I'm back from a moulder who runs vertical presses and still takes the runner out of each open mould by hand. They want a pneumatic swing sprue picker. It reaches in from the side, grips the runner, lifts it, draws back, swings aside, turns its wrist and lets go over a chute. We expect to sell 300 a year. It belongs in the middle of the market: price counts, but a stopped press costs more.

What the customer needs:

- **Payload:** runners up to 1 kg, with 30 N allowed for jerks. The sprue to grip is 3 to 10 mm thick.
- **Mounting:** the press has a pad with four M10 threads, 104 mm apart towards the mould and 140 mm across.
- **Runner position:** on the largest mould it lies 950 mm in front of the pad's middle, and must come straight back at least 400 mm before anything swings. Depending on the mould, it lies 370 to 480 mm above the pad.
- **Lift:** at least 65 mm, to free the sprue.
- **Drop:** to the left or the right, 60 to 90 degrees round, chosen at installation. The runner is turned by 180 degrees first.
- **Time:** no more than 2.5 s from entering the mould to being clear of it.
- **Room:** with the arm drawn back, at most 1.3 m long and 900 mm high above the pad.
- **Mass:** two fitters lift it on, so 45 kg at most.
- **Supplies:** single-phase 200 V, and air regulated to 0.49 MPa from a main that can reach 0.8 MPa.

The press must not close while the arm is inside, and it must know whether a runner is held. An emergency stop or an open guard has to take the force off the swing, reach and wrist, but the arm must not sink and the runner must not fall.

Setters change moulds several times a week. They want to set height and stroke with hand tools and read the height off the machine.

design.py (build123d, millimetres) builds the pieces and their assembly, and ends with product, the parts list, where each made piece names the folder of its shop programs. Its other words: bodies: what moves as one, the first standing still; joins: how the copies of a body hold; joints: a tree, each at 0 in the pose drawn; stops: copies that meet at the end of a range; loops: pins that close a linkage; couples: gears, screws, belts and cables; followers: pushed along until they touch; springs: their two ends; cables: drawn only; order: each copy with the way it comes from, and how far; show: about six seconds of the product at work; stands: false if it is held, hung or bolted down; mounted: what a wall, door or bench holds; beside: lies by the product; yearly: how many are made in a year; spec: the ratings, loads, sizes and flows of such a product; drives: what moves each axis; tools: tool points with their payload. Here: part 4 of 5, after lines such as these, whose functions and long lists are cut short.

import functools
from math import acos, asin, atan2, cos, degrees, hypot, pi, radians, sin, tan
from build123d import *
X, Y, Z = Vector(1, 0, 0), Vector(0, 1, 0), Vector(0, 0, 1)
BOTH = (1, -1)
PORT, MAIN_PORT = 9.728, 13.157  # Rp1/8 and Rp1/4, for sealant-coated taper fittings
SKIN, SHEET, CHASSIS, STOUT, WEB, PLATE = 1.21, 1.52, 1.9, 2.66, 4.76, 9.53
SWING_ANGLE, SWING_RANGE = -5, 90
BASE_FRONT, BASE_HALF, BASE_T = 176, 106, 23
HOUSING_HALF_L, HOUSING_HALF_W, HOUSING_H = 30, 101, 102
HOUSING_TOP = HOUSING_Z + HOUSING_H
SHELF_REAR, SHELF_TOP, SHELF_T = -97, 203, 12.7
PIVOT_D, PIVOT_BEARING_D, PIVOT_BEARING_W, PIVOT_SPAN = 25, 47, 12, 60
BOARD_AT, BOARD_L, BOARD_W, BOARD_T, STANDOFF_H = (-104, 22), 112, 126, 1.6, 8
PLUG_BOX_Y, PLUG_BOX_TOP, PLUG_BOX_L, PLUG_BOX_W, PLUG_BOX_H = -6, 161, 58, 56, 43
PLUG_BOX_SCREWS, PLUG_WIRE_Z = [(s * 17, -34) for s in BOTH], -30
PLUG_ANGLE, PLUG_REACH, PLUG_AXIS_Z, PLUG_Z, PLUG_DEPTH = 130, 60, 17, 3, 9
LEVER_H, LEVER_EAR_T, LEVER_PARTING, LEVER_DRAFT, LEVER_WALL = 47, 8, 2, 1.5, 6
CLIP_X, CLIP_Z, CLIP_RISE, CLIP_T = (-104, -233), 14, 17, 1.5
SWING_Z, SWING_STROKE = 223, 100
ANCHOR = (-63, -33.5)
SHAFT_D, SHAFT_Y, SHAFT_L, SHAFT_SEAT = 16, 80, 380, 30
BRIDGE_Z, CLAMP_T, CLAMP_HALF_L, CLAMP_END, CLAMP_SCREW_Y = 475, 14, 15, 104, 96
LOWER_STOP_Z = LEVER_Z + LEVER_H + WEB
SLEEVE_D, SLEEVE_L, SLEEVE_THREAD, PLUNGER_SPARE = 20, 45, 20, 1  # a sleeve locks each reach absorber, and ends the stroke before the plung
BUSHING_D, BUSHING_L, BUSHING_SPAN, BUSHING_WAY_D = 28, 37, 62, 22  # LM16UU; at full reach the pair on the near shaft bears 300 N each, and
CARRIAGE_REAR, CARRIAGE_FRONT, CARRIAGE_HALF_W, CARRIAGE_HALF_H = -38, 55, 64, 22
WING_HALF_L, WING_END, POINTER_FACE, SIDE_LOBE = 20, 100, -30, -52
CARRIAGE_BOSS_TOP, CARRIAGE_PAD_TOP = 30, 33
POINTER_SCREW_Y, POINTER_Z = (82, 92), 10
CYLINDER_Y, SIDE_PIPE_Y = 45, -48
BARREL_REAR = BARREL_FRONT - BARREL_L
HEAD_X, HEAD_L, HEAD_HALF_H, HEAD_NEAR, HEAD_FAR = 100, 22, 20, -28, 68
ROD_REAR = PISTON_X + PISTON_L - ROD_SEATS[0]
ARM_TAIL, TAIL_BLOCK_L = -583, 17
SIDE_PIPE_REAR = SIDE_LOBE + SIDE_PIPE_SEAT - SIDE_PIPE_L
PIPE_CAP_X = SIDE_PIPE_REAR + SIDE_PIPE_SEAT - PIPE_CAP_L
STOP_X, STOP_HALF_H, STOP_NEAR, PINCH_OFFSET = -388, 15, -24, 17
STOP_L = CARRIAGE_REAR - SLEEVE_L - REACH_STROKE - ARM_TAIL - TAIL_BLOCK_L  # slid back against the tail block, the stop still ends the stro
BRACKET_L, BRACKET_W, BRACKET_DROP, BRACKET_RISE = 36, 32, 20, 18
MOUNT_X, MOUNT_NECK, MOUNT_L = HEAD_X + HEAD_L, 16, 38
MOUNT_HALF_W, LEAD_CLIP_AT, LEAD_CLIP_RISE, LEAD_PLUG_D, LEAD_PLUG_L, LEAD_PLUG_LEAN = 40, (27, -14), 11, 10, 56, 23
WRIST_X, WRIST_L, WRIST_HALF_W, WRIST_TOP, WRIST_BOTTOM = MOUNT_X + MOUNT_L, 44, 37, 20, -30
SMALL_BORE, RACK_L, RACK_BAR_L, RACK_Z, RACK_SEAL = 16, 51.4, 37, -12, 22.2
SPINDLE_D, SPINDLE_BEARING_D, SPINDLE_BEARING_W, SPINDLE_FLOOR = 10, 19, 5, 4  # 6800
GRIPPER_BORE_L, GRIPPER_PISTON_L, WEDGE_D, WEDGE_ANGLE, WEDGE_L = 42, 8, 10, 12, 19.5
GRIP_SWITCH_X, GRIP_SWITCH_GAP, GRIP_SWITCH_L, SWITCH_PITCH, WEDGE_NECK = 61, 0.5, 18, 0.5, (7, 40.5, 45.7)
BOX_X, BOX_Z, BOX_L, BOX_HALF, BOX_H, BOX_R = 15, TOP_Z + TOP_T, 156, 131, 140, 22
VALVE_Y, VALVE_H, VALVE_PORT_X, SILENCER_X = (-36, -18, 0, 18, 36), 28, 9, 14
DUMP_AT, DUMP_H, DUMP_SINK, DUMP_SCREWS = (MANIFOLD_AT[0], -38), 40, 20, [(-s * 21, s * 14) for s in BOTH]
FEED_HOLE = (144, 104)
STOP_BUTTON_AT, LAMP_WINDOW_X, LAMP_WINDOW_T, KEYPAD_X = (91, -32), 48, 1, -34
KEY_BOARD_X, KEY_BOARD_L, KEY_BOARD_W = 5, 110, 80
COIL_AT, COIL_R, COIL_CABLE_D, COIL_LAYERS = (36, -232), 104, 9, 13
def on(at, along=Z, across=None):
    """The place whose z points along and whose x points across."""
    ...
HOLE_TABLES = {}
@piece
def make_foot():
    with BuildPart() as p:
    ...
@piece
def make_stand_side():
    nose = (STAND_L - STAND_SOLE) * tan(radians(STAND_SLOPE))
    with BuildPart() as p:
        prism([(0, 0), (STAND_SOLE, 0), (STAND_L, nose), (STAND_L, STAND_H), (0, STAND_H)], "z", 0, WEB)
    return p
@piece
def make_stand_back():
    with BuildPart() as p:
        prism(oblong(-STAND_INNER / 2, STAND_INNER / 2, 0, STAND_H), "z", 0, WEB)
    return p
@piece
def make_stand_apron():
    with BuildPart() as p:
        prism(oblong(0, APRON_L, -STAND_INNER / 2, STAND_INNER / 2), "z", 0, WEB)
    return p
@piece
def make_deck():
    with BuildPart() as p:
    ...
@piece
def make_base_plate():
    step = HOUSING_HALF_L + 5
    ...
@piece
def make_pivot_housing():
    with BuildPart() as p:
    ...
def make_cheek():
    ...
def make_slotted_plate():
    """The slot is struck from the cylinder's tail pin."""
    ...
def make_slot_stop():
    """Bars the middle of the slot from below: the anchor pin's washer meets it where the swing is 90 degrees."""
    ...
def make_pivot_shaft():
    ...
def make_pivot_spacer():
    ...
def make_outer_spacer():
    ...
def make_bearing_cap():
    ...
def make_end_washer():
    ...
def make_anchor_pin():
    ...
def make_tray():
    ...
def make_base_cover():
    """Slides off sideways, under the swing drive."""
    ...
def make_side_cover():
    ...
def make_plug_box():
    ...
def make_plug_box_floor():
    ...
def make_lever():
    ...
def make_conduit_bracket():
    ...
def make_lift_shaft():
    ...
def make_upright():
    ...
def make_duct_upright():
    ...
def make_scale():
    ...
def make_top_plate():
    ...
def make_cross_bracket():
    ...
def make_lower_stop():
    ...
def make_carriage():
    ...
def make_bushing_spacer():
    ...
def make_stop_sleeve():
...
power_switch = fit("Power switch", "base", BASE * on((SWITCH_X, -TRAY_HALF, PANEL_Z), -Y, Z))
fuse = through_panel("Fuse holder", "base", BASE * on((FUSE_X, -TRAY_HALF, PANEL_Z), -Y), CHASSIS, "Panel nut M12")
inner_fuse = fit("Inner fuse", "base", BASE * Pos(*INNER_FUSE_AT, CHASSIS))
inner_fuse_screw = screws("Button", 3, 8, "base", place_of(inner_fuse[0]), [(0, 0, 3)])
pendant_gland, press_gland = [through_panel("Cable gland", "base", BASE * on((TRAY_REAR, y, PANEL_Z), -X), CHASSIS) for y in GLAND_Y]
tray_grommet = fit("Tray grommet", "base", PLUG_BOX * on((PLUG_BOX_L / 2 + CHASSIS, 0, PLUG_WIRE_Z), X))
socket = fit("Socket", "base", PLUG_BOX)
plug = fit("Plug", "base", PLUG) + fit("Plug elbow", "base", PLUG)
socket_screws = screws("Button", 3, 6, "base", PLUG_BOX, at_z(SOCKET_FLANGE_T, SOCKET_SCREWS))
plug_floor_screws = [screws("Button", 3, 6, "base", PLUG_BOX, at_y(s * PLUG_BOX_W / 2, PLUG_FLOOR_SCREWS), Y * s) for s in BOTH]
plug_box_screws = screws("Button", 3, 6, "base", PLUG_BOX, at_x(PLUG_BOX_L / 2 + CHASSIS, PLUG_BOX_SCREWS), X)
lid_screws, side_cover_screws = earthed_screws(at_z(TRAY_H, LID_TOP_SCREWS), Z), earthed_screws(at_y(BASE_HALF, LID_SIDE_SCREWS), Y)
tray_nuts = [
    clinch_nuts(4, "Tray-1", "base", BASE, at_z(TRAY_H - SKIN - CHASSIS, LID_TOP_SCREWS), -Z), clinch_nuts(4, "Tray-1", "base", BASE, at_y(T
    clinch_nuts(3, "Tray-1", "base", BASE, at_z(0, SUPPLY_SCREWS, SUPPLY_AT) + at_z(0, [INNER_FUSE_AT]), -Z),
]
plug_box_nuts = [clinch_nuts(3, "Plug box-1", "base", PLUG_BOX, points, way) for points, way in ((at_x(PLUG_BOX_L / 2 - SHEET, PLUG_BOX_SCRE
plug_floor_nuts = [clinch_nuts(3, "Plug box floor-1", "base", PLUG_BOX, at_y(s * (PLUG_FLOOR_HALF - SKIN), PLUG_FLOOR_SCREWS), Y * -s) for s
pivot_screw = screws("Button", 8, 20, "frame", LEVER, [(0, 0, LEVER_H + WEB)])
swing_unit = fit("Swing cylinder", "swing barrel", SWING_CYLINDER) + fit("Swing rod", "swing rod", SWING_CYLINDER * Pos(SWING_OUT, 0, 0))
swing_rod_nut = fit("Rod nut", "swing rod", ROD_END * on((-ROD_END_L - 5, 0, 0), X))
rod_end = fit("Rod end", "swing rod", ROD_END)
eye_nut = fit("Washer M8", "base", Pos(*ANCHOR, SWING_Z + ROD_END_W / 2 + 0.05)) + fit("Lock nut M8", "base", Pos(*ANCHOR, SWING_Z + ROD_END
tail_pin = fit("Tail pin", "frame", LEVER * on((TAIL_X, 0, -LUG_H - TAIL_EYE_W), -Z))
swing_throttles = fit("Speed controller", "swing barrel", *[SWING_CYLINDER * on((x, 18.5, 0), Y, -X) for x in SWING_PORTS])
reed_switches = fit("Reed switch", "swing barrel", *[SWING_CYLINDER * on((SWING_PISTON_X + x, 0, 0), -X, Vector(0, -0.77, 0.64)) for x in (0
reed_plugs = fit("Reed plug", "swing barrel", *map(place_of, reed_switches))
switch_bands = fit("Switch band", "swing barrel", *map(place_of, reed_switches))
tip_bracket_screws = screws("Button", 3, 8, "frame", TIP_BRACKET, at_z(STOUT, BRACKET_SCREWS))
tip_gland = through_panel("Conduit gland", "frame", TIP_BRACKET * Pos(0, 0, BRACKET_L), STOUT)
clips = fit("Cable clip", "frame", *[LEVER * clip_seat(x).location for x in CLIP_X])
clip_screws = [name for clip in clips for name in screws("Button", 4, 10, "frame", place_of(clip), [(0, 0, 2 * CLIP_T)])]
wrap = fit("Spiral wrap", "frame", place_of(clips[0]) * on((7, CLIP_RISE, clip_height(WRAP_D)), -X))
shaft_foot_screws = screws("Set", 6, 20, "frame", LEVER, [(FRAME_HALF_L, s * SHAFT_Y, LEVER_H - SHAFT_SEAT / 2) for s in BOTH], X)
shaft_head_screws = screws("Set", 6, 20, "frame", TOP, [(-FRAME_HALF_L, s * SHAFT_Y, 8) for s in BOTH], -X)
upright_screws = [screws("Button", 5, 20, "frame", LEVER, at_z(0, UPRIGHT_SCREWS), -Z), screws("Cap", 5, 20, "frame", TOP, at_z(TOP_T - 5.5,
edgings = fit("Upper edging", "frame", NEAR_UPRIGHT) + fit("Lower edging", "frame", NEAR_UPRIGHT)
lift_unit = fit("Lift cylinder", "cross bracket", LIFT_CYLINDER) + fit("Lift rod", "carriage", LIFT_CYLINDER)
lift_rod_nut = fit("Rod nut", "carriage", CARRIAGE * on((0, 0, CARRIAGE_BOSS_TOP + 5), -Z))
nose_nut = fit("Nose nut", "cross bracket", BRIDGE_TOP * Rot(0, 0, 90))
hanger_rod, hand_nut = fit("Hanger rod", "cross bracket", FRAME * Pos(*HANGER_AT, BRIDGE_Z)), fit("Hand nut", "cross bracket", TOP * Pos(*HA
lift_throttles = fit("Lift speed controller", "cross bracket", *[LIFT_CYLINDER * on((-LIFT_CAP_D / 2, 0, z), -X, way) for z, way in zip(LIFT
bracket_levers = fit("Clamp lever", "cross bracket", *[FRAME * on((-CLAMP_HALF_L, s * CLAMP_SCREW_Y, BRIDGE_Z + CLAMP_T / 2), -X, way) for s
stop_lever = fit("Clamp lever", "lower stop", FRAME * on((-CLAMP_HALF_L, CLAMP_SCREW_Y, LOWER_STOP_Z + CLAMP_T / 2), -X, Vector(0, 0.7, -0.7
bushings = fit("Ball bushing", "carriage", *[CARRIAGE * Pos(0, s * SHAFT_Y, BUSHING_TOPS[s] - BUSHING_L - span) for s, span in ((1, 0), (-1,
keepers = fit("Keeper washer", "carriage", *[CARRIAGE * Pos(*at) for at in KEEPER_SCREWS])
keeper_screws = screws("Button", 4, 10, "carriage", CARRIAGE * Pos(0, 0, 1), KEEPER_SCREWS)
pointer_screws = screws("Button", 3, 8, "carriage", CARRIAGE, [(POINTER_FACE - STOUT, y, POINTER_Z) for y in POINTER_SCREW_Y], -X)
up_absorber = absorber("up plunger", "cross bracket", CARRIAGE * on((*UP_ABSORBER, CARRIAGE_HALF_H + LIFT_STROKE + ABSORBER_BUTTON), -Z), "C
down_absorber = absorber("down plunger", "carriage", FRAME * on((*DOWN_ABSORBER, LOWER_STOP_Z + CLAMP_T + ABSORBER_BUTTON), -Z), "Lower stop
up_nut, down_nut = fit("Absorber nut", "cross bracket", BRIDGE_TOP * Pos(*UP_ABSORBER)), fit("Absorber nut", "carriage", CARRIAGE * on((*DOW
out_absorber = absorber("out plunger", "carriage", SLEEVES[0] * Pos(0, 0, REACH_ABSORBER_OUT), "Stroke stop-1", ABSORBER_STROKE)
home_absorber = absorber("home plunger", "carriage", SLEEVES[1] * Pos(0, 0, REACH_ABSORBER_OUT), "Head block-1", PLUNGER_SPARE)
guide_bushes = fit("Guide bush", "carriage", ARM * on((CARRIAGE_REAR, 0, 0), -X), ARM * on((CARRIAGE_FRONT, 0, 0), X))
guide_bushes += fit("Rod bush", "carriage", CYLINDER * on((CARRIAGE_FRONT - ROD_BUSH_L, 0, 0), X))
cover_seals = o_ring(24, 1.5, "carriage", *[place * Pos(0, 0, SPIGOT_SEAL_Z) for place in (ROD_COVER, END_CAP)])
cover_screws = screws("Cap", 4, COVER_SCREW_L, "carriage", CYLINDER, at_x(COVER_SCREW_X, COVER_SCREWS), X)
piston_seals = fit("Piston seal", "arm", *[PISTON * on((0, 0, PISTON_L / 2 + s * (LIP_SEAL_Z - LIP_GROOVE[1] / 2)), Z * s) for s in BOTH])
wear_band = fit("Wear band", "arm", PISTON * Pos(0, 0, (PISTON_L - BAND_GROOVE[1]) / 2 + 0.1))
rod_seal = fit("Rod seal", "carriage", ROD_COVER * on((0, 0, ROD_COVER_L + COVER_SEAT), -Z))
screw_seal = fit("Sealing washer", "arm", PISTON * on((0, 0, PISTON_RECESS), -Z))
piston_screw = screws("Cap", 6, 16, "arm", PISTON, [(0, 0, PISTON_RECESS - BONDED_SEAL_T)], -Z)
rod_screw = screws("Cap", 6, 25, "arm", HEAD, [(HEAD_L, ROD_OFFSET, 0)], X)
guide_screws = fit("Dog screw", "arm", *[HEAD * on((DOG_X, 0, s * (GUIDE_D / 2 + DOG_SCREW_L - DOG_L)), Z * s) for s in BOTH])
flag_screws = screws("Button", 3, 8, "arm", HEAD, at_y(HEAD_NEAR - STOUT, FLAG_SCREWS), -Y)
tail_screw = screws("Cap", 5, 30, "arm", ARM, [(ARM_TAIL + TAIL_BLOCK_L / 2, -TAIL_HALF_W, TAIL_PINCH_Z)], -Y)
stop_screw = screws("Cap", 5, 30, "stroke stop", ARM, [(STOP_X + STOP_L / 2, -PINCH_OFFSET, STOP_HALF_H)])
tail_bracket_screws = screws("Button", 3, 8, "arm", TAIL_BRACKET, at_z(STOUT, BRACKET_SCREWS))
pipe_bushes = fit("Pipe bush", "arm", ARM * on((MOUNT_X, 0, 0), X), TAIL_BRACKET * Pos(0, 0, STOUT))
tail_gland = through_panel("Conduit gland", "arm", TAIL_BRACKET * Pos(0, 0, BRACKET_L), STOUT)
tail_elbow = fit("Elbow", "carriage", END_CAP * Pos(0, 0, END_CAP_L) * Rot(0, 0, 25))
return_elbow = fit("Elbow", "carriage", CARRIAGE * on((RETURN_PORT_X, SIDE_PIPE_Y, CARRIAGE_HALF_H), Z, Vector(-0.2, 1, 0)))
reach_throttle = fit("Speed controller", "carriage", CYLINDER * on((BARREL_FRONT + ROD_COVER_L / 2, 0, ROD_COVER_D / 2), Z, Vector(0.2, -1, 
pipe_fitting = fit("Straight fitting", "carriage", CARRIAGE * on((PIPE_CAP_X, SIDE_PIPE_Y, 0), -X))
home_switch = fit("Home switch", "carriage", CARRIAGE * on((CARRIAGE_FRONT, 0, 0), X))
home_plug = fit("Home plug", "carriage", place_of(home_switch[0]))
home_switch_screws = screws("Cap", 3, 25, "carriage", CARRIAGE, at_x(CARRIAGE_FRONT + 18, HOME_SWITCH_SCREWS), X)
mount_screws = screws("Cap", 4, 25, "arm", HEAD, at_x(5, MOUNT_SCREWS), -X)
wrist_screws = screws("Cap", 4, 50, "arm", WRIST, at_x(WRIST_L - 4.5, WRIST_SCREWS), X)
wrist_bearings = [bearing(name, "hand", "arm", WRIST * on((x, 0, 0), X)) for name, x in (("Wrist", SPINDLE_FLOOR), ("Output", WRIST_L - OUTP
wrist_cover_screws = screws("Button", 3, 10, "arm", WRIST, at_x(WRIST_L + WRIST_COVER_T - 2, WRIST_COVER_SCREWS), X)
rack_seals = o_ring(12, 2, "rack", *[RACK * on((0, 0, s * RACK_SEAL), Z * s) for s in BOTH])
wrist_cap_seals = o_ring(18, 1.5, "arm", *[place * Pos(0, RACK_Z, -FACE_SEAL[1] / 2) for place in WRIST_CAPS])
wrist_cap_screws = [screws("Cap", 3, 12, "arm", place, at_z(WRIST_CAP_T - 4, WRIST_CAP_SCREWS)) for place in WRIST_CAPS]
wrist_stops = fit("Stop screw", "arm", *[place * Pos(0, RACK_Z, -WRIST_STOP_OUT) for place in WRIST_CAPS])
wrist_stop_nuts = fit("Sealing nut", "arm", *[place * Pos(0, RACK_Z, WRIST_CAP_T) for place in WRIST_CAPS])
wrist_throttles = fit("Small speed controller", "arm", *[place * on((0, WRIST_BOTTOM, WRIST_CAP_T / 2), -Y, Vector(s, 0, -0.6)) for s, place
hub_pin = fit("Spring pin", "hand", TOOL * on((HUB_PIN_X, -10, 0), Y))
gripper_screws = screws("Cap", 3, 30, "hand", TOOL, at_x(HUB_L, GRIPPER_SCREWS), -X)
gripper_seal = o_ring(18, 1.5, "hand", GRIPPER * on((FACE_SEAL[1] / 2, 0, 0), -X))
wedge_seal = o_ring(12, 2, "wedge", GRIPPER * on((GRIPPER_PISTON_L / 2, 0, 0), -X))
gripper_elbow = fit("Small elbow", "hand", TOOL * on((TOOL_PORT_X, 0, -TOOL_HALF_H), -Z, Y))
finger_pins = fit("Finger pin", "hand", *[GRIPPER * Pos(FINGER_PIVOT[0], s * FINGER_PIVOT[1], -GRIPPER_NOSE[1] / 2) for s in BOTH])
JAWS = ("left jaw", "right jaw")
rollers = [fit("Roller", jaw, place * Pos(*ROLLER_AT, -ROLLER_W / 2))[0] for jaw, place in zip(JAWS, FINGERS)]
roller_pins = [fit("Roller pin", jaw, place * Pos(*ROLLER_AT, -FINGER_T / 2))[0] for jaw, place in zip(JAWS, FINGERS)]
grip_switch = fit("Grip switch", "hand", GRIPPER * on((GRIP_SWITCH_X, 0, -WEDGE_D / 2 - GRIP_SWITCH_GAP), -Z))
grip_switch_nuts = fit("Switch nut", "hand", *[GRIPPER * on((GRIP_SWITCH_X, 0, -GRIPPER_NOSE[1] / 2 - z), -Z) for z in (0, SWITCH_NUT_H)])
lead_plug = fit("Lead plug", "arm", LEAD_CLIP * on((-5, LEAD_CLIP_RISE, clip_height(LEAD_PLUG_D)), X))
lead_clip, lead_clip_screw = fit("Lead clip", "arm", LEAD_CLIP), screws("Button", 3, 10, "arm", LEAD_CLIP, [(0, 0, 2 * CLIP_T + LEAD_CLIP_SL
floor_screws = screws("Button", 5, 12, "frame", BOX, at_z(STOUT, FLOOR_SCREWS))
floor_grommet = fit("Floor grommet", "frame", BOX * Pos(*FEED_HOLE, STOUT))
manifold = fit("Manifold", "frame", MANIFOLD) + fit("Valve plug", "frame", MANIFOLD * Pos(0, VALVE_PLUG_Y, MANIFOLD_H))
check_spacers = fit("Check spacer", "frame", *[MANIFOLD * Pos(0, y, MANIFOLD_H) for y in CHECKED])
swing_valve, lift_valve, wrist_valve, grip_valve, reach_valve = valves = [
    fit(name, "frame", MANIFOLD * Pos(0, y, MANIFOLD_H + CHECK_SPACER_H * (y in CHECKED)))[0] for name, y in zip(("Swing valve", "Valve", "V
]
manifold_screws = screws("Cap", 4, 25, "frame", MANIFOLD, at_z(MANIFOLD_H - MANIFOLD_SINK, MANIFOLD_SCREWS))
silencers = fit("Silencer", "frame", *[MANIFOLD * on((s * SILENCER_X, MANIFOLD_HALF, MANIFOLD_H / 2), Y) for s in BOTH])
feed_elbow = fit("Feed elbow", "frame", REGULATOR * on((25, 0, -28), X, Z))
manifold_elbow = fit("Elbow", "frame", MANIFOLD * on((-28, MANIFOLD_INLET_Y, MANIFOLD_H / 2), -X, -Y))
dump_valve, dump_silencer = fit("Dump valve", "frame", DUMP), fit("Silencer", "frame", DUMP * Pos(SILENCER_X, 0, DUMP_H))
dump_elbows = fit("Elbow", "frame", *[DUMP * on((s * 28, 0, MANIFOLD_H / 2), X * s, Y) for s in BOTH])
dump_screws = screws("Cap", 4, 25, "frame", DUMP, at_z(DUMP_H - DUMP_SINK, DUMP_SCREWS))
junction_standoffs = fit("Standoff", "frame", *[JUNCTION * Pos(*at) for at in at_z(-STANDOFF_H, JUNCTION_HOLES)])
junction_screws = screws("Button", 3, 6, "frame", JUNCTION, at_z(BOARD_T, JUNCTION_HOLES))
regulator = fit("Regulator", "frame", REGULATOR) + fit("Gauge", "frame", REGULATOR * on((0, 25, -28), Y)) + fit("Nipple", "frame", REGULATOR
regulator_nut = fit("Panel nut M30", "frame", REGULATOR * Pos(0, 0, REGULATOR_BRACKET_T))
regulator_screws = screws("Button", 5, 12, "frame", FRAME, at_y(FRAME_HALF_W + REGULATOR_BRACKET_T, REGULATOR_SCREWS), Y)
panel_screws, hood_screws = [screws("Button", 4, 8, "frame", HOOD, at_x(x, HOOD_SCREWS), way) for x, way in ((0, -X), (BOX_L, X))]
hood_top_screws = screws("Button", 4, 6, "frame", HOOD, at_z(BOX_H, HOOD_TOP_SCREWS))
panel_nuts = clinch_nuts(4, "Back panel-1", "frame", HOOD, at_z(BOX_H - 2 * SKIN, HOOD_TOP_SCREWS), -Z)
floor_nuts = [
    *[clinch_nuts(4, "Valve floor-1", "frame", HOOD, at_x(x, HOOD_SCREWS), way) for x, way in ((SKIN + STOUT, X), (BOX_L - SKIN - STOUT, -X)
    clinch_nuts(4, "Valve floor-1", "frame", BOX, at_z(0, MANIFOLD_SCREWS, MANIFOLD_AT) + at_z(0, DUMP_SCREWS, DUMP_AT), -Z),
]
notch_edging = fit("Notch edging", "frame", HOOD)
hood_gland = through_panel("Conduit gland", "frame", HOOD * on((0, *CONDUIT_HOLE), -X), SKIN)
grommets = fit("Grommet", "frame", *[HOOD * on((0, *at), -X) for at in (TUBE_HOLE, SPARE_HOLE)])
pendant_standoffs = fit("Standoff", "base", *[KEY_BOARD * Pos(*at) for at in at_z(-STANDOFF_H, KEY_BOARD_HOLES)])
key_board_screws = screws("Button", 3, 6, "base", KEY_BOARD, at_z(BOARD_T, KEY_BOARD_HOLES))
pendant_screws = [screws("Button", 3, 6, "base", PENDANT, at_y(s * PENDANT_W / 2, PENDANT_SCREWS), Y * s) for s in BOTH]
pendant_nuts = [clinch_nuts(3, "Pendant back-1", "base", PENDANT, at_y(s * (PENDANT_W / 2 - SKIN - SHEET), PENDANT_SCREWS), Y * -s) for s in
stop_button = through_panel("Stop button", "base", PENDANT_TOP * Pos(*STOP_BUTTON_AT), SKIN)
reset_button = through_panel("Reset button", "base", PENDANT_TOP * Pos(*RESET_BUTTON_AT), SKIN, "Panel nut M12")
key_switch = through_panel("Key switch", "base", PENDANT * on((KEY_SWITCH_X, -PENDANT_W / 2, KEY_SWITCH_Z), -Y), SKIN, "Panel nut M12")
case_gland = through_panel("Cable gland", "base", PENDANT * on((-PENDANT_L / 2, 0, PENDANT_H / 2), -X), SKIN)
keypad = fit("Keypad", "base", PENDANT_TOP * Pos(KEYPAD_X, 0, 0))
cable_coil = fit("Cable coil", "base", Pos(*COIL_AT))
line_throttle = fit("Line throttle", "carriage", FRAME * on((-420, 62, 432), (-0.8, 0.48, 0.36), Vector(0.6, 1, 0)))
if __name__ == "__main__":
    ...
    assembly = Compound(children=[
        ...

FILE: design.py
        *[BASE * on((0, s * HOUSING_HALF_W, 0), Y * s, X * -s) * make_cheek() for s in BOTH],  # Cheek
        Pos(0, 0, SHELF_TOP - SHELF_T) * make_slotted_plate(),  # Slotted plate-1
        Pos(0, 0, SHELF_TOP - SHELF_T - CHASSIS) * make_slot_stop(),  # Slot stop-1
        Pos(*ANCHOR, SHELF_TOP) * make_anchor_pin(),  # Anchor pin-1
        Pos(0, 0, HOUSING_TOP) * make_pivot_shaft(),  # Pivot shaft-1
        Pos(0, 0, HOUSING_TOP - PIVOT_SPAN) * make_pivot_spacer(),  # Pivot spacer-1
        Pos(0, 0, HOUSING_TOP - PIVOT_SPAN) * make_outer_spacer(),  # Outer spacer-1
        Pos(0, 0, HOUSING_TOP) * make_bearing_cap(),  # Bearing cap-1
        BASE * make_tray(),  # Tray-1
        BASE * make_base_cover(),  # Base cover-1
        BASE * on((0, BASE_HALF, 0), -Y) * make_side_cover(),  # Side cover-1
        PLUG_BOX * make_plug_box(),  # Plug box-1
        PLUG_BOX * Pos(0, 0, -PLUG_BOX_H) * make_plug_box_floor(),  # Plug box floor-1
        BOARD * make_control_board(),  # Control board-1
        LEVER * make_lever(),  # Lever-1
        LEVER * Pos(0, 0, LEVER_H) * make_end_washer(),  # End washer-1
        *[place * make_conduit_bracket() for place in (TIP_BRACKET, TAIL_BRACKET)],  # Conduit bracket
        *[LEVER * Pos(0, s * SHAFT_Y, LEVER_H - SHAFT_SEAT) * make_lift_shaft() for s in BOTH],  # Lift shaft
        FAR_UPRIGHT * make_upright(),  # Upright-1
        NEAR_UPRIGHT * make_duct_upright(),  # Duct upright-1
        SCALE * make_scale(),  # Scale-1
        TOP * make_top_plate(),  # Top plate-1
        FRAME * Pos(0, 0, BRIDGE_Z) * make_cross_bracket(),  # Cross bracket-1
        FRAME * Pos(0, 0, LOWER_STOP_Z) * make_lower_stop(),  # Lower stop-1
        CARRIAGE * make_carriage(),  # Carriage-1
        CARRIAGE * Pos(0, -SHAFT_Y, CARRIAGE_PAD_TOP - BUSHING_SPAN) * make_bushing_spacer(),  # Bushing spacer-1
        *[place * make_stop_sleeve() for place in SLEEVES],  # Stop sleeve
        CARRIAGE * on((POINTER_FACE - STOUT, 0, POINTER_Z), X) * make_pointer(),  # Pointer-1
        CYLINDER * on((BARREL_REAR, 0, 0), X) * make_barrel(),  # Barrel-1
        ROD_COVER * make_rod_cover(),  # Rod cover-1
        END_CAP * make_end_cap(),  # End cap-1
        PISTON * make_piston(),  # Piston-1
        CYLINDER * on((ROD_REAR, 0, 0), X) * make_piston_rod(),  # Piston rod-1
        ARM * on((ARM_TAIL, 0, 0), X) * make_guide_pipe(),  # Guide pipe-1
        CARRIAGE * on((SIDE_PIPE_REAR, SIDE_PIPE_Y, 0), X) * make_side_pipe(),  # Side pipe-1
        CARRIAGE * on((PIPE_CAP_X, SIDE_PIPE_Y, 0), X) * make_pipe_cap(),  # Pipe cap-1
        HEAD * make_head_block(),  # Head block-1
        HEAD * on((0, HEAD_NEAR, 0), -Y) * make_flag(),  # Flag-1
        ARM * Pos(ARM_TAIL, 0, 0) * make_tail_block(),  # Tail block-1

        ARM * Pos(STOP_X, 0, 0) * make_stroke_stop(),  # Stroke stop-1
        ARM * Pos(MOUNT_X, 0, 0) * make_wrist_mount(),  # Wrist mount-1
        WRIST * make_wrist_body(),  # Wrist body-1
        *[place * make_wrist_cap() for place in WRIST_CAPS],  # Wrist cap
        WRIST * on((WRIST_L, 0, 0), X) * make_wrist_cover(),  # Wrist cover-1
        RACK * make_rack_piston(),  # Rack piston-1
        RACK * Pos(0, 0, -RACK_L / 2) * make_wrist_piston(),  # Wrist piston-1
        WRIST * on((SPINDLE_FLOOR, 0, 0), X, -Y) * make_pinion(),  # Pinion-1
        TOOL * make_tool_block(),  # Tool block-1
        GRIPPER * make_gripper_body(),  # Gripper body-1
        GRIPPER * on((0, 0, 0), X) * make_wedge_piston(),  # Wedge piston-1
        GRIPPER * on((GRIPPER_PISTON_L, 0, 0), X) * make_return_spring(),  # Return spring-1
        *[place * make_finger() for place in FINGERS],  # Finger
        GRIPPER * on(jaw_spring_seat(), -Y) * make_jaw_spring(),  # Jaw spring-1
        BOX * make_valve_floor(),  # Valve floor-1
        JUNCTION * make_junction_board(),  # Junction board-1
        HOOD * make_back_panel(),  # Back panel-1
        HOOD * make_hood(),  # Hood-1
        HOOD * on((0, SKIN - BOX_HALF, 0), -Y) * make_near_hood_side(),  # Near hood side-1
        HOOD * on((0, BOX_HALF, 0), -Y) * make_far_hood_side(),  # Far hood side-1
        REGULATOR_BRACKET * make_regulator_bracket(),  # Regulator bracket-1
        PENDANT_TOP * make_pendant_case(),  # Pendant case-1
        PENDANT * make_pendant_back(),  # Pendant back-1
        KEY_BOARD * make_key_board(),  # Key board-1
        PENDANT_TOP * Pos(LAMP_WINDOW_X, 0, 0) * make_lamp_window(),  # Lamp window-1
        *copies("Absorber"),  # Absorber
        *copies("Absorber end"),  # Absorber end
        *copies("Absorber nut"),  # Absorber nut
        *copies("Ball bushing"),  # Ball bushing
        *copies("Bearing nut"),  # Bearing nut
        *copies("Button screw M3x10"),  # Button screw M3x10
        *copies("Button screw M3x6"),  # Button screw M3x6
        *copies("Button screw M3x8"),  # Button screw M3x8
        *copies("Button screw M4x10"),  # Button screw M4x10
        *copies("Button screw M4x12"),  # Button screw M4x12
        *copies("Button screw M4x6"),  # Button screw M4x6
        *copies("Button screw M4x8"),  # Button screw M4x8
        *copies("Button screw M5x12"),  # Button screw M5x12
        *copies("Button screw M5x16"),  # Button screw M5x16
        *copies("Button screw M5x20"),  # Button screw M5x20
        *copies("Button screw M8x20"),  # Button screw M8x20
        *copies("Cable clip"),  # Cable clip
        *copies("Cable coil"),  # Cable coil
        *copies("Cable gland"),  # Cable gland
        *copies("Cap screw M3x12"),  # Cap screw M3x12
        *copies("Cap screw M3x25"),  # Cap screw M3x25
        *copies("Cap screw M3x30"),  # Cap screw M3x30
        *copies("Cap screw M4x25"),  # Cap screw M4x25
        *copies("Cap screw M4x50"),  # Cap screw M4x50
        *copies("Cap screw M5x20"),  # Cap screw M5x20
        *copies("Cap screw M5x30"),  # Cap screw M5x30
        *copies("Cap screw M6x16"),  # Cap screw M6x16
        *copies("Cap screw M6x25"),  # Cap screw M6x25
        *copies("Cap screw M6x65"),  # Cap screw M6x65
        *copies("Cap screw M8x30"),  # Cap screw M8x30
        *copies("Check spacer"),  # Check spacer
        *copies("Clamp lever"),  # Clamp lever
        *copies("Clinch nut M3"),  # Clinch nut M3
        *copies("Clinch nut M4"),  # Clinch nut M4
        *copies("Conduit gland"),  # Conduit gland
        *copies("Dog screw"),  # Dog screw
        *copies("Dowel 6x20"),  # Dowel 6x20
        *copies("Dump valve"),  # Dump valve
        *copies("Earth lug"),  # Earth lug
        *copies("Earth nut"),  # Earth nut
        *copies("Earth stud"),  # Earth stud
        *copies("Elbow"),  # Elbow
        *copies("Feed elbow"),  # Feed elbow
        *copies("Finger pin"),  # Finger pin
        *copies("Floor grommet"),  # Floor grommet
        *copies("Fuse holder"),  # Fuse holder
        *copies("Gauge"),  # Gauge
        *copies("Grip switch"),  # Grip switch
        *copies("Gripper valve"),  # Gripper valve
        *copies("Grommet"),  # Grommet
        *copies("Guide bush"),  # Guide bush
        *copies("Hand nut"),  # Hand nut
        *copies("Hanger rod"),  # Hanger rod
        *copies("Home plug"),  # Home plug
        *copies("Home switch"),  # Home switch
        *copies("Inner fuse"),  # Inner fuse
        *copies("Keeper washer"),  # Keeper washer
        *copies("Key switch"),  # Key switch
        *copies("Keypad"),  # Keypad
        *copies("Lead clip"),  # Lead clip
        *copies("Lead plug"),  # Lead plug
        *copies("Lift cylinder"),  # Lift cylinder
        *copies("Lift rod"),  # Lift rod
        *copies("Lift speed controller"),  # Lift speed controller
        *copies("Line throttle"),  # Line throttle
        *copies("Lock nut M8"),  # Lock nut M8
        *copies("Lock washer"),  # Lock washer
        *copies("Lower edging"),  # Lower edging
        *copies("Manifold"),  # Manifold
        *copies("Nipple"),  # Nipple
        *copies("Nose nut"),  # Nose nut
        *copies("Notch edging"),  # Notch edging
        *copies("Nut M10"),  # Nut M10
        *copies("O-ring 12x2"),  # O-ring 12x2
        *copies("O-ring 18x1.5"),  # O-ring 18x1.5
        *copies("O-ring 24x1.5"),  # O-ring 24x1.5
        *copies("Output inner ring"),  # Output inner ring
        *copies("Output outer ring"),  # Output outer ring
        *copies("Panel nut M12"),  # Panel nut M12
        *copies("Panel nut M16"),  # Panel nut M16
        *copies("Panel nut M30"),  # Panel nut M30
        *copies("Pipe bush"),  # Pipe bush
        *copies("Piston seal"),  # Piston seal
        *copies("Pivot inner ring"),  # Pivot inner ring
        *copies("Pivot outer ring"),  # Pivot outer ring
        *copies("Plug"),  # Plug
        *copies("Plug elbow"),  # Plug elbow
        *copies("Plunger"),  # Plunger
        *copies("Power supply"),  # Power supply
        *copies("Power switch"),  # Power switch
        *copies("Reach valve"),  # Reach valve
        *copies("Reed plug"),  # Reed plug
        *copies("Reed switch"),  # Reed switch
        *copies("Regulator"),  # Regulator
        *copies("Reset button"),  # Reset button
        *copies("Rod bush"),  # Rod bush
        *copies("Rod end"),  # Rod end
        *copies("Rod nut"),  # Rod nut
        *copies("Rod seal"),  # Rod seal
        *copies("Roller"),  # Roller
        *copies("Roller pin"),  # Roller pin
        *copies("Sealing nut"),  # Sealing nut
        *copies("Sealing washer"),  # Sealing washer
        *copies("Set screw M6x20"),  # Set screw M6x20
        *copies("Silencer"),  # Silencer
        *copies("Small elbow"),  # Small elbow
        *copies("Small speed controller"),  # Small speed controller
        *copies("Socket"),  # Socket
        *copies("Speed controller"),  # Speed controller
        *copies("Spiral wrap"),  # Spiral wrap
        *copies("Spring pin"),  # Spring pin
        *copies("Standoff"),  # Standoff
        *copies("Stop button"),  # Stop button
        *copies("Stop screw"),  # Stop screw
        *copies("Straight fitting"),  # Straight fitting
        *copies("Swing cylinder"),  # Swing cylinder
        *copies("Swing rod"),  # Swing rod
        *copies("Swing valve"),  # Swing valve
        *copies("Switch band"),  # Switch band
        *copies("Switch nut"),  # Switch nut
        *copies("Tail pin"),  # Tail pin
        *copies("Tray grommet"),  # Tray grommet
        *copies("Upper edging"),  # Upper edging
        *copies("Valve"),  # Valve
        *copies("Valve plug"),  # Valve plug
        *copies("Washer M10"),  # Washer M10
        *copies("Washer M8"),  # Washer M8
        *copies("Wear band"),  # Wear band
        *copies("Wrist inner ring"),  # Wrist inner ring
        *copies("Wrist outer ring"),  # Wrist outer ring
    ])


# Order of assembly
def put(names, way=Z, travel=60):
    return {"put": [names] if isinstance(names, str) else list(names), "from": way, "travel": travel}


def drive(*groups, travel=70):
    """Each group of bought parts goes in along its own axis."""
    return [put(names, heading(place_of(names[0])), travel) for names in groups]


def in_turn(names, travel=40):
    return drive(*[[name] for name in names], travel=travel)


def aside(name, steps, way=Z, travel=150):
    return [{"group": name, "steps": steps}, put("@" + name, way, travel)]


def into_bracket(name):
    place = place_of(name)
    return {"put": [name], "path": [heading(place) * 12, heading(place, -X) * 50]}


def bracket_gland(pair):
    return [*drive(pair[:1]), into_bracket(pair[1])]


pedestal_steps = [put("Foot-1"), put("Stand back-1"), put("Stand side-1", Y), put("Stand apron-1", -Y, 120), put("Stand side-2", -Y), put("Deck-1")]
pivot_steps = [put("Pivot shaft-1"), put(pivot_bearings[0], -Z, 100), put(["Pivot spacer-1", "Outer spacer-1"], -Z, 100), put(pivot_bearings[1], -Z), *drive(pivot_nut)]
base_steps = [
    put("Base plate-1"), put(housing_dowels), put("Pivot housing-1"), *drive(housing_bolts), *aside("shelf", [put("Slotted plate-1"), put("Slot stop-1", -Z), *drive(slot_stop_screws)], -X), *drive(shelf_screws),
    put("Cheek-1", Y), put("Cheek-2", -Y), *drive(*cheek_screws), *aside("pivot", pivot_steps), put("Bearing cap-1", Z, 80), *drive(cap_screws), put("Anchor pin-1"), *in_turn(anchor_nut),
]
plug_box_steps = [
    put("Plug box-1"), *drive(*plug_box_nuts, travel=25), put(socket), *drive(socket_screws), put(plug),
    *aside("plug box floor", [put("Plug box floor-1"), *drive(*plug_floor_nuts, travel=25)], -Z), *drive(*plug_floor_screws),
]
tray_steps = [
    put("Tray-1"), put(tray_standoffs + earth_stud, -Z), *drive(*tray_nuts, travel=25), *in_turn(earth_stack),
    *aside("plug box", plug_box_steps, -X), *drive(plug_box_screws, power_switch), put(tray_grommet, X, 20),
    *in_turn(fuse + pendant_gland + press_gland), put(supply + inner_fuse), *drive(supply_screws + inner_fuse_screw), put("Control board-1"), *drive(board_screws),
]
swing_steps = [put(swing_unit), put(swing_rod_nut, heading(ROD_END, X)), put(rod_end, heading(ROD_END, X)), put(reed_switches + reed_plugs, heading(place_of(reed_switches[0]), X)), {"put": switch_bands, "in_place": "opened"}, *drive(swing_throttles)]
cylinder_steps = [
    put("Piston rod-1"), put("Piston-1", -AHEAD), *drive(screw_seal, piston_screw), put(piston_seals[1:], -AHEAD), put(piston_seals[:1], AHEAD, 660), {"put": wear_band, "in_place": "opened"},
    *aside("rod cover", [put("Rod cover-1"), put(cover_seals[:1], -AHEAD)], AHEAD, 220), put(rod_seal, AHEAD, 180), put("Barrel-1", -AHEAD, 520),
    *aside("end cap", [put("End cap-1"), put(cover_seals[1:], AHEAD)], -AHEAD),
]
carriage_steps = [
    put("Carriage-1"), put(bushings[:2], Z, 110), put("Bushing spacer-1", Z, 80), put(bushings[2:]), *drive(keepers, keeper_screws), *in_turn(guide_bushes),
    *drive(down_absorber, down_nut, out_absorber, home_absorber, travel=90), put("Stop sleeve-1", -AHEAD, 70), put("Stop sleeve-2", AHEAD, 70), *drive(home_switch + home_plug, home_switch_screws, return_elbow),
    *aside("lift drive", [put("Cross bracket-1"), *aside("lift cylinder", [put(lift_unit), put(nose_nut, -Z, 130)]), *drive(lift_rod_nut),
                          put(up_absorber, Z, 90), *drive(up_nut, bracket_levers, lift_throttles)]),
]
column_steps = [
    put("Lever-1"), put("Conduit bracket-1", -AHEAD), *drive(tip_bracket_screws), *bracket_gland(tip_gland), *drive(clips, clip_screws),
    put(["Upright-1", "Duct upright-1"]), *drive(upright_screws[0]), put("Scale-1", LEFT), put(edgings, -LEFT),
]
finger_steps = [
    step for k, s in enumerate(BOTH)
    for step in aside(JAWS[k], [put(f"Finger-{k + 1}"), put(rollers[k], -AHEAD), put(roller_pins[k])], LEFT * s, 60) + [put("Jaw spring-1", -LEFT)] * (k == 0)
]
gripper_steps = [
    put("Gripper body-1"), put("Return spring-1", -AHEAD), *aside("wedge piston", [put("Wedge piston-1"), *drive(wedge_seal)], -AHEAD), *drive(gripper_seal),
    put("Tool block-1", -AHEAD), *drive(gripper_screws), *finger_steps, put(finger_pins), *in_turn(grip_switch + grip_switch_nuts + gripper_elbow, 70),
]
# The wrist is timed with the rack on a depth gauge and the pinion's cross hole level; the stop screws then set both ends
wrist_steps = [
    put("Wrist body-1"), *drive(wrist_bearings[0]), *aside("rack piston", [put("Rack piston-1"), *drive(rack_seals[:1])], LEFT), put("Pinion-1", AHEAD), *drive(wrist_bearings[1]),
    *aside("wrist piston", [put("Wrist piston-1"), *drive(rack_seals[1:])], -LEFT),
    put("Wrist cover-1", AHEAD), *drive(wrist_cover_screws), *in_turn(wrist_cap_seals), put("Wrist cap-1", LEFT), put("Wrist cap-2", -LEFT), *drive(*wrist_cap_screws), *in_turn(wrist_stops + wrist_stop_nuts + wrist_throttles),
]
# The cross pin is pressed on the bench, with the hub in a V-block, so that neither the wrist's bearings nor the arm take the force
hand_steps = [*gripper_steps, *aside("wrist", wrist_steps, -AHEAD), *drive(hub_pin)]
head_steps = [
    put("Head block-1"), put("Guide pipe-1", -AHEAD), *in_turn(guide_screws + pipe_bushes[:1]), put("Wrist mount-1", AHEAD), *drive(mount_screws), put("Flag-1", -LEFT), *drive(flag_screws),
    *aside("lead plug", [put(lead_clip), *drive(lead_plug)], -LEFT), *drive(lead_clip_screw),
]
hood_steps = [put("Hood-1"), put("Near hood side-1", -LEFT), put("Far hood side-1", LEFT)]
panel_steps = [put("Back panel-1"), *drive(panel_nuts), *in_turn(hood_gland), *drive(grommets), put(notch_edging, -Z)]
pendant_steps = [
    put("Pendant case-1"), *in_turn(key_switch + stop_button + reset_button + case_gland), put(keypad), put("Lamp window-1"),
    *aside("pendant back", [put("Pendant back-1"), *drive(*pendant_nuts, travel=25), put(pendant_standoffs, -Z), put("Key board-1"), *drive(key_board_screws)], -Z), *drive(*pendant_screws),
]
ORDER = [
    *pedestal_steps, *aside("electrics", tray_steps), *drive(tray_screws), *aside("base", base_steps), *drive(base_bolts),
    *aside("swing drive", swing_steps), *in_turn(eye_nut), *aside("column", column_steps), put("End washer-1", Z, 400), *drive(pivot_screw, tail_pin),
    put(["Lift shaft-1", "Lift shaft-2"], Z, 400), *drive(shaft_foot_screws), put("Lower stop-1", Z, 400), *drive(stop_lever), *aside("carriage", carriage_steps, Z, 400),
    put("Pointer-1", -AHEAD), *drive(pointer_screws), put("Top plate-1"), *drive(upright_screws[1], shaft_head_screws),
    *aside("reach cylinder", cylinder_steps, -AHEAD, 200), *drive(cover_screws, travel=110), *drive(reach_throttle), put("Side pipe-1", -AHEAD), put("Pipe cap-1", -AHEAD), *drive(pipe_fitting),
    *aside("head", head_steps, AHEAD, 720), *drive(rod_screw), put("Stroke stop-1", -AHEAD, 300), *drive(stop_screw), put("Tail block-1", -AHEAD), *drive(tail_screw),
    put("Conduit bracket-2", -AHEAD), *drive(tail_bracket_screws), into_bracket(pipe_bushes[1]), *bracket_gland(tail_gland), *drive(tail_elbow),
    *aside("wrist and gripper", hand_steps, AHEAD), *drive(wrist_screws),
    *aside("air unit", [put("Regulator bracket-1"), put(regulator, -Z), *drive(regulator_nut, feed_elbow)], LEFT), *drive(regulator_screws),
    *aside("valve floor", [put("Valve floor-1"), *drive(*floor_nuts), put(junction_standoffs, -Z)]), *drive(floor_screws, floor_grommet),
    *aside("manifold", [put(manifold + check_spacers + valves), *drive(manifold_elbow, silencers)]), *aside("dump valve", [put(dump_valve), *in_turn(dump_elbows + dump_silencer)]), *drive(manifold_screws + dump_screws),
    put("Junction board-1"), *drive(junction_screws), *aside("back panel", panel_steps, -AHEAD), *drive(panel_screws), put(hanger_rod, Z, 200), *drive(hand_nut), put(line_throttle), {"put": wrap, "in_place": "wound"},
    # The covers go on last, when tubes and cables are laid
    *aside("hood", hood_steps), *drive(hood_screws, hood_top_screws), put("Base cover-1", -Y, 230), put("Side cover-1", Y), *drive(*lid_screws, *side_cover_screws),
    put(cable_coil, -Y), *aside("pendant", pendant_steps),
]


# Tubes and cables
def via(body, place, at, way=None):
    return body, spot(place, *at), way and heading(place, Vector(way).normalized())


def run(body, place, *points):
    return [via(body, place, p[:3], p[3:] or None) for p in points]


def end(copy, at, way):
    body = next(name for name, members in BODIES.items() if copy in members)
    return via(body, place_of(copy), at, tuple(way))


def backward(stations):
    return [(body, at, way and -way) for body, at, way in stations[::-1]]


def mouth(copy, sense=-1):
    """Where a tube enters (-1) or leaves (1) an elbow."""
    height, reach = FITTINGS[5 if copy.startswith("Small") else PORT][3:5]
    return end(copy, (reach, 0, height), X * sense)


def valve_port(valve, side):
    return end(valve, (side * VALVE_PORT_X, 0, VALVE_H + 10), Z)


def cable(d, *stations, finish="black rubber"):
    points = [at for _, at, _ in stations]
    ways = [(b - a).normalized() for a, b in zip(points, points[1:])]
    tangents = [(a + b).normalized() for a, b in zip(ways[:1] + ways, ways + ways[-1:])]
    return {"d": d, "finish": finish, "through": [[body, at, way or tangent] for (body, at, way), tangent in zip(stations, tangents)]}


def down_the_duct(lane, row):
    """Out of the valve box and into the top of the near upright."""
    x, y, z = -9 + 8 * lane, -114.5 - 7 * row, 668 - 7 * lane
    return run("frame", FRAME, (62 + 7 * row, y + 32, z + 62), (BOX_X, y, z, -0.65, 0, -0.75), (x, y, 618, 0, 0, -1))


def along_the_lever(lane, row):
    """Down the upright, out of its lower window and through both clips."""
    x, y, u, v = -9 + 8 * lane, -114.5 - 7 * row, 3.2 * (3 - 2 * lane), 3.2 * (2 * row - 1)
    return (down_the_duct(lane, row) + run("frame", FRAME, (x, y, 362, 0, 0, -1), (x - 9, -133 - v, 319 + u, -0.55, -0.45, -0.7), (-46 - v, -130 - v, 293 + u, -0.7, 0.65, -0.3))
            + [end(clip, (s * 7, CLIP_RISE + u, clip_height(WRAP_D) + v), -X) for clip in clips for s in BOTH])


def through_the_arm(y, z):
    """From the tail conduit through the guide pipe, and down out of the wrist mount."""
    return run("arm", ARM, (ARM_TAIL - BRACKET_L, y, z, 1, 0, 0), (MOUNT_X, y, z, 1, 0, 0), (MOUNT_X + 20 + z, y, -22, 0, 0, -1), (MOUNT_X + 20 + z, y, -34, 0, 0, -1))


def into_the_conduit(u, v):
    return [end(hood_gland[0], (u, v, z), Z) for z in (-14, 0)]


def on_the_coil(radius, z, angle):
    return via("base", Pos(*COIL_AT, z) * Rot(0, 0, angle), (radius, 0, 0), (0, 1, 0))


def board_plug(place, at, sense):
    return via("base", place, (*at, BOARD_T + 8), (0, 0, sense))


def junction_plug(name, sense=-1):
    return "frame", *board_plug(JUNCTION, JUNCTION_PLUGS[name], sense)[1:]


SUPPLY_PLUG, HARNESS_PLUG, PENDANT_PLUG, PRESS_PLUG = (36, -56), (-49, -26), (-49, 20), (-24, 56)  # on the control board
KEY_CABLE_PLUG, KEYPAD_PLUG, STOP_PLUG, MODE_PLUG, RESET_PLUG = (-48, 0), (KEYPAD_X - KEY_BOARD_X, 0), (25, -33), (22, -19), (25, 33)  # on the key board
JUNCTION_PLUGS = {"harness": (0, -9), "grip": (-29, 7), "home": (-16.5, 7), "air": (-6, 7), "valves": (17, 7)}
COILS = ["SWING_OUT", "SWING_IN", "LIFT_UP", "LIFT_DOWN", "WRIST_TURN", "WRIST_BACK", "GRIP_SHUT", "GRIP_OPEN", "REACH_OUT", "REACH_IN", "AIR_ON"]

# Air: 0.49 MPa from the coupler plug through the filter regulator and the dump valve to the manifold. Each axis has a 5/2 valve with two solenoids, which stays as it is without current.
# Without current the dump valve shuts the supply and vents the manifold: swing, reach and wrist lose their force, while pilot checks hold the lift and the grip. It fills them again slowly.
# 200 V, 0.25 A: press cable - a 1 A fuse in each live core - double-pole power switch - power supply; the earth core has its own stud in the tray, on a spot masked from the coat.
# 24 V, 1.3 A: power supply - control board. 5 V, 30 mA: regulator on the control board, for its controller and, by the pendant cable, the key board.
# Stop chain: 24 V - the pendant's stop button - the press's stop contact - the press's guard contact - force-guided relay K1 - the valves' rail (11 coils, 42 mA each, 6 at a time).
# K1 holds itself, and only the reset button pulls it in again; the controller reads chain and relay, and waits for a new start. The stop button's second contact opens the press's stop loop.
# Valve coils: driver on the control board - socket - base conduit - harness - junction board - the manifold's plug and the dump valve's.
# Two swing reed switches: plug - base conduit at the lever's tip. Home switch: plug - beside the return tube - junction board.
# Grip switch: plug on the wrist mount - guide pipe - arm conduit - junction board. Each switch has an optocoupler; lift and reach out are timed.
# Press: mould open and automatic come in by optocouplers, and a relay permits the ejector. Mould closing is permitted through two force-guided relays in series, both read back:
# K2, which the home switch or the swung-out switch pulls in by itself, and K3, which the controller switches from the valves' rail.
# K4, worked by the grip switch, closes while a runner is held, and tells the press so through two cores of its own in the press cable.
CABLES = [
    # Conduits; the lower one is 700 long, for the full swing to either side
    cable(CONDUIT_D, end(hood_gland[0], (0, 0, GLAND_L), Z), *run("frame", FRAME, (-78, 80, 732), (-158, 90, 612), (-275, 106, 476)), *run("carriage", FRAME, (-375, 102, 372), (-445, 75, 308)),
          *run("arm", FRAME, (-520, 18, 245), (-590, 0, 236), (-664, -6, 266), (-695, -8, 317, 0, 0, 1), (-682, -8, 348)), end(tail_gland[0], (0, 0, GLAND_L), -Z)),
    cable(CONDUIT_D, end(tip_gland[0], (0, 0, GLAND_L), Z), *run("frame", Pos(), (-478, -15, 212), (-512, -79, 163), (-491, -89, 100)), *run("base", Pos(), (-451, -2, 35), (-341, 55, 13), (-289, 74, 68)),
          end(plug[1], (PLUG_REACH, 0, PLUG_AXIS_Z - 27), Z)),
    # Air
    cable(6, mouth(feed_elbow[0], 1), *run("frame", BOX, (*FEED_HOLE, 1, 0, -0.2, 1), (140, 80, 19), (135, 30, 15)), mouth(dump_elbows[0])),
    cable(6, mouth(dump_elbows[1], 1), mouth(manifold_elbow[0])),
    cable(6, valve_port(reach_valve, -1), end(grommets[0], (0, 0, -10), Z), end(grommets[0], (0, 0, 8), Z), *run("frame", FRAME, (-70, 93, 728), (-145, 80, 610), (-182, 66, 520), (-245, 35, 432)),
          *run("carriage", FRAME, (-340, 20, 406)), end(line_throttle[0], (0, 0, -23), Z), end(line_throttle[0], (0, 0, 23), Z), *run("carriage", FRAME, (-505, 105, 474), (-560, 85, 440)), mouth(tail_elbow[0])),
    cable(6, valve_port(reach_valve, 1), *run("frame", FRAME, (112, 60, 768)), *along_the_lever(1, 1), *run("frame", FRAME, (-300, -48, 256), (-372, -58, 228), (-416, -68, 280)),
          *run("carriage", FRAME, (-378, -56, 342)), end(pipe_fitting[0], (0, 0, 19), -Z)),
    cable(6, mouth(return_elbow[0], 1), mouth(reach_throttle[0])),

    cable(6, valve_port(swing_valve, -1), *run("frame", FRAME, (82, 0, 743)), *along_the_lever(2, 0), *run("frame", FRAME, (-298, -36, 252), (-338, -16, 224)), *run("swing barrel", SWING_CYLINDER, (-24, 18, 0)), mouth(swing_throttles[0])),
    cable(6, valve_port(swing_valve, 1), *run("frame", FRAME, (100, 0, 743)), *along_the_lever(2, 1), *run("frame", FRAME, (-300, -43, 247), (-346, -18, 214)),
          *run("swing barrel", SWING_CYLINDER, (-26, 25, -12), (30, 34, -14), (90, 32, -5)), mouth(swing_throttles[1])),
    *[cable(4, valve_port(lift_valve, 2 * row - 1), *run("frame", FRAME, (82 + 18 * row, 14, 756)), *down_the_duct(0, row),
            *run("frame", FRAME, (-14, -131, 578 + 6 * row, -0.45, -0.55, -0.7), (-46, -131, 540 + 6 * row), (-74, -85, 490 + 5 * row)),
            *run("cross bracket", FRAME, (-98, -28, 470 + 5 * row), (-126 + 5 * row, 28, 508), (-122 + 5 * row, 48, 566)), *rest, mouth(lift_throttles[row]))
      for row, rest in enumerate((run("cross bracket", FRAME, (-82, 34, 610), (-44, 8, 590)), run("cross bracket", FRAME, (-72, 58, 610))))],
    *[cable(4, valve_port(valve, side), *into_the_conduit(u, v)) for valve, side, u, v in ((wrist_valve, -1, -2.2, 2.2), (wrist_valve, 1, -2.2, -2.2), (grip_valve, -1, 2.2, 2.2))],
    *[cable(4, *through_the_arm(2.2 * s, -2.2), *run("arm", ARM, (146, 12 * s, -49)), mouth(throttle)) for s, throttle in zip(BOTH, wrist_throttles)],
    cable(4, *through_the_arm(2.2, 2.2), *run("arm", ARM, (166, 22, -82), (212, 70, -86), (250, 74, -40)), mouth(gripper_elbow[0])),
    # Harness and sensor leads
    cable(6, junction_plug("harness", 1), *run("frame", FRAME, (100, -86, 708)), *along_the_lever(1, 0), *run("frame", FRAME, (-301, -50, 272), (-322, -27, 260)), end(tip_gland[0], (0, 0, -9), Z)),
    cable(5, end(manifold[1], (20, 0, 21), X), *run("frame", BOX, (141, -18, 50), (136, -56, 48)), junction_plug("valves")),
    cable(2.5, end(dump_valve[0], (-12, -9, DUMP_H + 16), -Y), *run("frame", BOX, (98, -70, 46)), junction_plug("air")),
    cable(2.5, junction_plug("grip", 1), *run("frame", FRAME, (68, -62, 690), (52, 0, 722), (52, 46, 756)), *into_the_conduit(2.2, -2.2)),
    cable(2.5, *through_the_arm(-2.2, 2.2), *run("arm", ARM, (135, -18, -48), (118, -36, -32), (104, -39, -2), (114, -44, 14)), end(lead_plug[0], (0, 0, LEAD_PLUG_L / 2), -Z)),
    cable(2.5, end(lead_plug[0], (0, 0, -LEAD_PLUG_L / 2), -Z), *run("arm", ARM, (172, -38, -66), (204, -12, -66), (232, -4, -97), (260, -4, -121), (290, -4, -105), (280, -4, -72), (314, -2, -54)),
          end(grip_switch[0], (0, 0, GRIP_SWITCH_L), -Z)),
    cable(2.5, end(home_plug[0], (-77, -18, 9), -Y), *run("carriage", CARRIAGE, (53, -66, -36), (26, -51, -30), (-40, -50, -27), (-90, -50, -12, -1, 0, 0), (-262, -50, -14, -1, 0, 0), (-370, -61, -24)),
          *run("frame", FRAME, (-414, -74, 280), (-372, -64, 230), (-300, -54, 258)), *backward(along_the_lever(1.5, 0.5)), *run("frame", FRAME, (90, -77, 702)), junction_plug("home")),
    *[cable(2.5, end(switch, (22, 0, 23), Z), *run("swing barrel", SWING_CYLINDER, *past, (4, -22 - 5 * k, 15)), *run("frame", FRAME, (-332, -22 - 3 * k, 246)), end(tip_gland[0], (4 - 3 * k, 1 + 3 * k, -9), Z))
      for k, (switch, past) in enumerate(zip(reed_plugs, ([], [(70, -26, 10)])))],
    cable(5, end(socket[0], (0, 0, -12), -Z), *run("base", PLUG_BOX, (20, 0, PLUG_WIRE_Z, 1, 0, 0), (36, 0, PLUG_WIRE_Z, 1, 0, 0), (65, 1, -19)), board_plug(BOARD, HARNESS_PLUG, -1)),
    cable(4, end(pendant_gland[0], (0, 0, -9), -Z), *run("base", BASE, (-163, 43, 31)), board_plug(BOARD, PENDANT_PLUG, -1), finish=GREY),
    cable(4, end(press_gland[0], (0, -2, -9), -Z), *run("base", BASE, (-150, 78, 40)), board_plug(BOARD, PRESS_PLUG, -1), finish=GREY),
    cable(2, end(press_gland[0], (-2, 1, -9), -Z), *run("base", BASE, (-178, 66, 10), (-178, -39, 15)), end(fuse[0], (0, 0, -32), Z), finish="brown plastic"),
    cable(2, end(fuse[0], (5, 0, -27), X), end(power_switch[0], (3.5, 3.4, -17), Z), finish="brown plastic"),
    *[cable(2, end(power_switch[0], (-3.5, 3.4 * s, -17), -Z), end(supply[0], (-44, 4 * s, 11), X), finish=colour) for s, colour in zip(BOTH, ("brown plastic", "blue plastic"))],
    cable(2, end(press_gland[0], (0, 2.5, -9), -Z), *run("base", BASE, (-178, 66, 6), (-185, 10, 6)), end(inner_fuse[0], (0, 16, 6), -Y), finish="blue plastic"),
    cable(2, end(inner_fuse[0], (0, -16, 6), -Y), *run("base", BASE, (-182, -73, 10), (-162, -72, 22)), end(power_switch[0], (3.5, -3.4, -17), Z), finish="blue plastic"),
    cable(2, end(press_gland[0], (2, 1, -9), -Z), *run("base", BASE, (-171, 66, 9), (-172, 20, 8)), end(earth_stack[1], (0, 9, 1.7), -Y), finish="green plastic"),
    *[cable(2, end(supply[0], (44, 3 * s, 11), X), *run("base", BASE, (-41 - 2 * s, -52, 22), (-56, -36 + 2 * s, 31)), board_plug(BOARD, (SUPPLY_PLUG[0] + 1.25 * s, SUPPLY_PLUG[1]), -1), finish=colour)
      for s, colour in zip(BOTH, ("black plastic", "red plastic"))],
    # To the press and the pendant
    cable(9, end(press_gland[0], (0, 0, GLAND_L), Z), *run("base", Pos(), (-298, 66, 118), (-296, 0, 84), (-225, -75, 30), (-140, -190, 12)), on_the_coil(COIL_R + 18, 6, 212), finish=GREY),
    cable(8, end(pendant_gland[0], (0, 0, GLAND_L), Z), *run("base", Pos(), (-263, 34, 116), (-262, -8, 88), (-222, -66, 42), (-180, -150, 44), (-110, -225, 62)), on_the_coil(COIL_R + 13, 74, 208), finish=GREY),
    cable(8, end(case_gland[0], (0, 0, GLAND_L), Z), *run("base", PENDANT, (-175, -33, 6)), on_the_coil(COIL_R + 12, 88, 215), finish=GREY),
    cable(4, end(case_gland[0], (0, 0, -9), -Z), *run("base", PENDANT, (-58, 0, 26)), board_plug(KEY_BOARD, KEY_CABLE_PLUG, -1), finish=GREY),
    *[cable(2, end(stop_button[0], (-7.3, 2 * k, -17), -X), *run("base", PENDANT, (52, 2 * k - 30, 25.5)), board_plug(KEY_BOARD, (STOP_PLUG[0] - 2.5 * k, STOP_PLUG[1]), -1), finish="red plastic")
      for k in (-1.5, -0.5, 0.5, 1.5)],
    *[cable(1.5, end(key_switch[0], (1.5 * s, 0, -15), -Z), *run("base", PENDANT, (39, s - 20, 24)), board_plug(KEY_BOARD, (MODE_PLUG[0] - 1.25 * s, MODE_PLUG[1]), -1), finish="white plastic") for s in BOTH],
    *[cable(1.5, end(reset_button[0], (-5, 1.5 * s, -16), -X), *run("base", PENDANT, (46, 33 + s, 25)), board_plug(KEY_BOARD, (RESET_PLUG[0] + 1.25 * s, RESET_PLUG[1]), -1), finish="white plastic") for s in BOTH],
    cable(2.5, end(keypad[0], (0, 0, 0), -Z), board_plug(KEY_BOARD, KEYPAD_PLUG, -1), finish=GREY),
]


# Product
def made(material, finish, *names, **more):
    return {name: {"folder": name.lower().replace(" ", "_"), "material": material, "finish": finish, **more} for name in names}


def tapped(make):
    """The threads in the hole table of a piece that has been built."""
    _, holes = HOLE_TABLES.get((make.__name__, ()), (None, []))
    return [thread(False, h["d"], *[Vector(h["at"]) + Vector(h["along"]) * v for v in (h["head"][1] if h["head"] else 0, h["depth"])], h["pitch"]) for h in holes if h["pitch"]]


def joint(name, kind, parent, child, at, axis, span=None, **more):
    return {"name": name, "type": kind, "on": parent, "moves": child, "at": at, "axis": axis, **({"range": span} if span else {}), **more}


def inside(elbow):
    _, at, way = mouth(elbow)
    return at + way * 3


def air(inlet, outlet, bore):
    return {"of": "air", "bar": 8, "in": inlet, "out": outlet, "bore": bore}


def stops(name, span, low, high=None):
    return [{"joint": name, "at": at, "between": pair} for at, pair in zip(span, (low, high or low))]


ALUMINIUM, PAINT, CREAM, CLEAR_ANODISED, BLACK_ANODISED = "aluminium 6061-T6", "#d3d8e2 paint", "#d9d3b0 paint", "aluminium", "#24262b anodised"
SWING_SPAN = [-SWING_RANGE - SWING_ANGLE, -SWING_ANGLE]
SWING_ROD_SPAN = [-SWING_OUT, SWING_STROKE - SWING_OUT]
STOP_SPAN = [ARM_TAIL + TAIL_BLOCK_L - STOP_X, CARRIAGE_REAR - SLEEVE_L - STOP_X - STOP_L]
SET_REACH = STOP_SPAN[1]

product = {
    "name": "Pneumatic swing sprue picker",
    "yearly": 300,
